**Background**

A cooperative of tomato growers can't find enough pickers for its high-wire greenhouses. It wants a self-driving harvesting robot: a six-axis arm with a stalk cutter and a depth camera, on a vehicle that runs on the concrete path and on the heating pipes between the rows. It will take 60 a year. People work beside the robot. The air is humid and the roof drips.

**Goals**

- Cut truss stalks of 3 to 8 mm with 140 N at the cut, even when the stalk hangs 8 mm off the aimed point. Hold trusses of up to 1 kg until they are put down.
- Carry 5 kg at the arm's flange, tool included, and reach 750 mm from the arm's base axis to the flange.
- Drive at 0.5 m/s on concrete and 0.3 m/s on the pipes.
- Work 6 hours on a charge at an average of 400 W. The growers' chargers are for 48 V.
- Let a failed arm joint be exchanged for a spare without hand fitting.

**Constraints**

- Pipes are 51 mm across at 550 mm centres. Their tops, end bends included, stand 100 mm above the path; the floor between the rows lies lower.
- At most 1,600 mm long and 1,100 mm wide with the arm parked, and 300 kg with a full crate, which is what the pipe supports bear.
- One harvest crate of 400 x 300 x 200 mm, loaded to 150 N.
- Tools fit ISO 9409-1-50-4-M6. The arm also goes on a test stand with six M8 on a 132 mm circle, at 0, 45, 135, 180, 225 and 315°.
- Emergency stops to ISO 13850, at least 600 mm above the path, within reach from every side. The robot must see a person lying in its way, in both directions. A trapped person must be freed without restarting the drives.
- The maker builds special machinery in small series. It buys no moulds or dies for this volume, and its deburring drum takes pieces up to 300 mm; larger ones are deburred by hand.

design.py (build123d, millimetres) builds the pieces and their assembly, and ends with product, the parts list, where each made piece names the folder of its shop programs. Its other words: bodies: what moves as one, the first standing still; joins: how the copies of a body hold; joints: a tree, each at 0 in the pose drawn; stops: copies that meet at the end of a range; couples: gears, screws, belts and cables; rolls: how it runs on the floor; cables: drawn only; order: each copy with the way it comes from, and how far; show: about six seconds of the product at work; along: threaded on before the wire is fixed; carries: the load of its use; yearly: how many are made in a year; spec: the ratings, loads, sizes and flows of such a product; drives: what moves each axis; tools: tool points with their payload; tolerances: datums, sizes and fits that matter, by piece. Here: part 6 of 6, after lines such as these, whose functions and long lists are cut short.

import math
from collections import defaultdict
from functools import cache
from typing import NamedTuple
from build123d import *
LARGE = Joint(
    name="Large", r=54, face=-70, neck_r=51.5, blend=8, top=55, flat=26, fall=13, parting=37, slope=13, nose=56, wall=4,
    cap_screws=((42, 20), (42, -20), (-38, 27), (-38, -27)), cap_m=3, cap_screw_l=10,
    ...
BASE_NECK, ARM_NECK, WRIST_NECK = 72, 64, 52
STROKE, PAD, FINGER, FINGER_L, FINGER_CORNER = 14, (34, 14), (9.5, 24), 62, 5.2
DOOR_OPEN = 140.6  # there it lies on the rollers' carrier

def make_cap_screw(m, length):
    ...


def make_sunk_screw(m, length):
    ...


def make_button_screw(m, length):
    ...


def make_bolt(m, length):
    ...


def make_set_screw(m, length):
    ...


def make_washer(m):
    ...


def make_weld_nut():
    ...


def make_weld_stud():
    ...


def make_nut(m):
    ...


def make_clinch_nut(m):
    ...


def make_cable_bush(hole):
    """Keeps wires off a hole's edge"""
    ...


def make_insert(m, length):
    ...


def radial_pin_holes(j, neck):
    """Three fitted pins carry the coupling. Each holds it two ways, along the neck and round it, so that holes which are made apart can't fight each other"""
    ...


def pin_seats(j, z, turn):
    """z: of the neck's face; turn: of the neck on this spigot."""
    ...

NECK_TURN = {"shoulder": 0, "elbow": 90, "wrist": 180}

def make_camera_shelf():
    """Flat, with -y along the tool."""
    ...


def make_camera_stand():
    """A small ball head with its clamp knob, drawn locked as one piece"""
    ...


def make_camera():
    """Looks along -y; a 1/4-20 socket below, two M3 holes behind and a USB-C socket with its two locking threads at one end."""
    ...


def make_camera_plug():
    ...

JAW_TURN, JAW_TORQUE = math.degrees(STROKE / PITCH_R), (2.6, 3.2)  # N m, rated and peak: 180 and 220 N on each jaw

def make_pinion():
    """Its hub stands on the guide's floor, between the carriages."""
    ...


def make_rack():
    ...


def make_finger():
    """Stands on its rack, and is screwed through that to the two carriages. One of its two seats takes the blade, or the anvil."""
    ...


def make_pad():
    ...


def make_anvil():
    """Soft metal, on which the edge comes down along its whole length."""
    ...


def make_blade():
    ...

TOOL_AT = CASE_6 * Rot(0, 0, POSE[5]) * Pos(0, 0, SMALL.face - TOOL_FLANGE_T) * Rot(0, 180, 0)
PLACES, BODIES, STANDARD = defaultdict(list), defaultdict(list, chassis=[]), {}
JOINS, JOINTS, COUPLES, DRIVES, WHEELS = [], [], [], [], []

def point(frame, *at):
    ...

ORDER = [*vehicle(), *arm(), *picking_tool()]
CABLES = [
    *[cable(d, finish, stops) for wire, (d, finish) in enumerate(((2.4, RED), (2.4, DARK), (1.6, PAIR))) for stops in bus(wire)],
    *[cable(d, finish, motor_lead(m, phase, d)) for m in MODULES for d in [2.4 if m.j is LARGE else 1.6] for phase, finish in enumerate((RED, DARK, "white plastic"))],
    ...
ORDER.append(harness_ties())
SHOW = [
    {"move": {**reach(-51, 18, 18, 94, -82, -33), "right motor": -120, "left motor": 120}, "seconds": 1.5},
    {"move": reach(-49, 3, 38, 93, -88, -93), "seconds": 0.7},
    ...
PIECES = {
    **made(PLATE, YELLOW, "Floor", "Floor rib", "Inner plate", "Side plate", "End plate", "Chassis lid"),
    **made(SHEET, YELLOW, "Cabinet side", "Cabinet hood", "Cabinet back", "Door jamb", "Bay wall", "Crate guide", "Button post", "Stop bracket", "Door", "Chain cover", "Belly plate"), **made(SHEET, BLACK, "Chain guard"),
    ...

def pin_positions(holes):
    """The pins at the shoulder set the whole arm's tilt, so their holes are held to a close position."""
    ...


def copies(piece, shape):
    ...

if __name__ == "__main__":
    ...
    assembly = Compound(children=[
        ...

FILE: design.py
        *copies("Pinion", make_pinion()),  # Pinion
        *copies("Rack", make_rack()),  # Rack
        *copies("Finger", make_finger()),  # Finger
        *copies("Blade", make_blade()),  # Blade
        *copies("Anvil", make_anvil()),  # Anvil
        *copies("Pad", make_pad()),  # Pad
        *copies("Camera shelf", make_camera_shelf()),  # Camera shelf
        *copies("Camera stand", make_camera_stand()),  # Camera stand
        *copies("Camera", make_camera()),  # Camera
        *copies("Camera plug", make_camera_plug()),  # Camera plug
        *copies("Insert M3", make_insert(3, 5)),  # Insert M3
        *copies("Insert M4", make_insert(4, 8)),  # Insert M4
        *copies("Clinch nut M3", make_clinch_nut(3)),  # Clinch nut M3
        *copies("Clinch nut M4", make_clinch_nut(4)),  # Clinch nut M4
        *copies("Clinch nut M5", make_clinch_nut(5)),  # Clinch nut M5
        *copies("Clinch nut M6", make_clinch_nut(6)),  # Clinch nut M6
        *copies("Cable bush 12", make_cable_bush(12)),  # Cable bush 12
        *copies("Cable bush 16", make_cable_bush(16)),  # Cable bush 16
        *copies("Cable bush 18", make_cable_bush(18)),  # Cable bush 18
        *copies("Washer M5", make_washer(5)),  # Washer M5
        *copies("Washer M8", make_washer(8)),  # Washer M8
        *copies("Washer M12", make_washer(12)),  # Washer M12
        *copies("Nut M4", make_nut(4)),  # Nut M4
        *copies("Nut M12", make_nut(12)),  # Nut M12
        *copies("Weld nut M8", make_weld_nut()),  # Weld nut M8
        *copies("Weld stud M12", make_weld_stud()),  # Weld stud M12
        *copies("Bolt M8x12", make_bolt(8, 12)),  # Bolt M8x12
        *copies("Bolt M8x16", make_bolt(8, 16)),  # Bolt M8x16
        *copies("Bolt M8x20", make_bolt(8, 20)),  # Bolt M8x20
        *copies("Bolt M8x55", make_bolt(8, 55)),  # Bolt M8x55
        *copies("Bolt M10x20", make_bolt(10, 20)),  # Bolt M10x20
        *copies("Button screw M3x5", make_button_screw(3, 5)),  # Button screw M3x5
        *copies("Button screw M3x8", make_button_screw(3, 8)),  # Button screw M3x8
        *copies("Button screw M3x20", make_button_screw(3, 20)),  # Button screw M3x20
        *copies("Button screw M4x6", make_button_screw(4, 6)),  # Button screw M4x6
        *copies("Button screw M4x8", make_button_screw(4, 8)),  # Button screw M4x8
        *copies("Button screw M4x10", make_button_screw(4, 10)),  # Button screw M4x10
        *copies("Button screw M4x25", make_button_screw(4, 25)),  # Button screw M4x25
        *copies("Button screw M4x40", make_button_screw(4, 40)),  # Button screw M4x40
        *copies("Button screw M5x8", make_button_screw(5, 8)),  # Button screw M5x8
        *copies("Button screw M6x10", make_button_screw(6, 10)),  # Button screw M6x10
        *copies("Button screw M6x12", make_button_screw(6, 12)),  # Button screw M6x12
        *copies("Button screw M6x16", make_button_screw(6, 16)),  # Button screw M6x16
        *copies("Cap screw M2x8", make_cap_screw(2, 8)),  # Cap screw M2x8
        *copies("Cap screw M2.5x10", make_cap_screw(2.5, 10)),  # Cap screw M2.5x10
        *copies("Cap screw M2.5x20", make_cap_screw(2.5, 20)),  # Cap screw M2.5x20
        *copies("Cap screw M3x6", make_cap_screw(3, 6)),  # Cap screw M3x6
        *copies("Cap screw M3x8", make_cap_screw(3, 8)),  # Cap screw M3x8
        *copies("Cap screw M3x10", make_cap_screw(3, 10)),  # Cap screw M3x10
        *copies("Cap screw M3x12", make_cap_screw(3, 12)),  # Cap screw M3x12
        *copies("Cap screw M3x16", make_cap_screw(3, 16)),  # Cap screw M3x16
        *copies("Cap screw M3x30", make_cap_screw(3, 30)),  # Cap screw M3x30
        *copies("Cap screw M4x8", make_cap_screw(4, 8)),  # Cap screw M4x8
        *copies("Cap screw M4x10", make_cap_screw(4, 10)),  # Cap screw M4x10
        *copies("Cap screw M4x12", make_cap_screw(4, 12)),  # Cap screw M4x12
        *copies("Cap screw M4x16", make_cap_screw(4, 16)),  # Cap screw M4x16
        *copies("Cap screw M4x25", make_cap_screw(4, 25)),  # Cap screw M4x25
        *copies("Cap screw M4x30", make_cap_screw(4, 30)),  # Cap screw M4x30
        *copies("Cap screw M5x8", make_cap_screw(5, 8)),  # Cap screw M5x8
        *copies("Cap screw M5x12", make_cap_screw(5, 12)),  # Cap screw M5x12
        *copies("Cap screw M6x10", make_cap_screw(6, 10)),  # Cap screw M6x10
        *copies("Cap screw M6x12", make_cap_screw(6, 12)),  # Cap screw M6x12
        *copies("Cap screw M6x16", make_cap_screw(6, 16)),  # Cap screw M6x16
        *copies("Cap screw M6x20", make_cap_screw(6, 20)),  # Cap screw M6x20
        *copies("Cap screw M8x16", make_cap_screw(8, 16)),  # Cap screw M8x16
        *copies("Set screw M5x6", make_set_screw(5, 6)),  # Set screw M5x6
        *copies("Set screw M6x6", make_set_screw(6, 6)),  # Set screw M6x6
        *copies("Set screw M8x8", make_set_screw(8, 8)),  # Set screw M8x8
        *copies("Sunk screw M5x12", make_sunk_screw(5, 12)),  # Sunk screw M5x12
    ])

product = {
    "name": "Greenhouse tomato harvesting robot",
    "yearly": 60,
    "pieces": PIECES,
    "bodies": BODIES,
    "joins": JOINS,
    "joints": JOINTS,
    "stops": [{"joint": name, "at": at, "between": pair} for name, rack in (("near jaw", "Rack-1"), ("far jaw", "Rack-2")) for at, pair in ((0, [rack, "Jaw guide-1"]), (STROKE, ["Blade-1", "Anvil-1"]))]
    + [{"joint": "door", "at": 0, "between": ["Door-1", "Door jamb-1"]}, {"joint": "door", "at": DOOR_OPEN, "between": ["Door-1", "Carrier hood-1"]}],
    "couples": COUPLES,
    "drives": DRIVES,
    "tools": [{"on": "Tool flange-1", "at": point(TOOL_AT), "payload_kg": 5}],
    "rolls": {"along": [0, 1, 0], "wheels": WHEELS, "driven_by": WHEELS[0][0]},
    "carries": [{"on": ["Crate-1"], "newtons": 150}],
    "tolerances": {"Base housing": pin_positions(radial_pin_holes(LARGE, BASE_NECK)), "Shoulder spigot": pin_positions(pin_seats(LARGE, 0, NECK_TURN["shoulder"]))},
    "cables": CABLES,
    "order": ORDER,
    "show": SHOW,
    "spec": {"grams": 220000, "volts": 48, "watts": 400, "run_hours": 6, "mates": [["Tool flange-1", "PCD 50"], ["Foot-1", "PCD 132"]],
             "work": [{"drive": "jaw drive", "by": "motor", "out": "near jaw", "travel": STROKE, "newtons": 140, "rated": 1000 * JAW_TORQUE[0]}]},
}
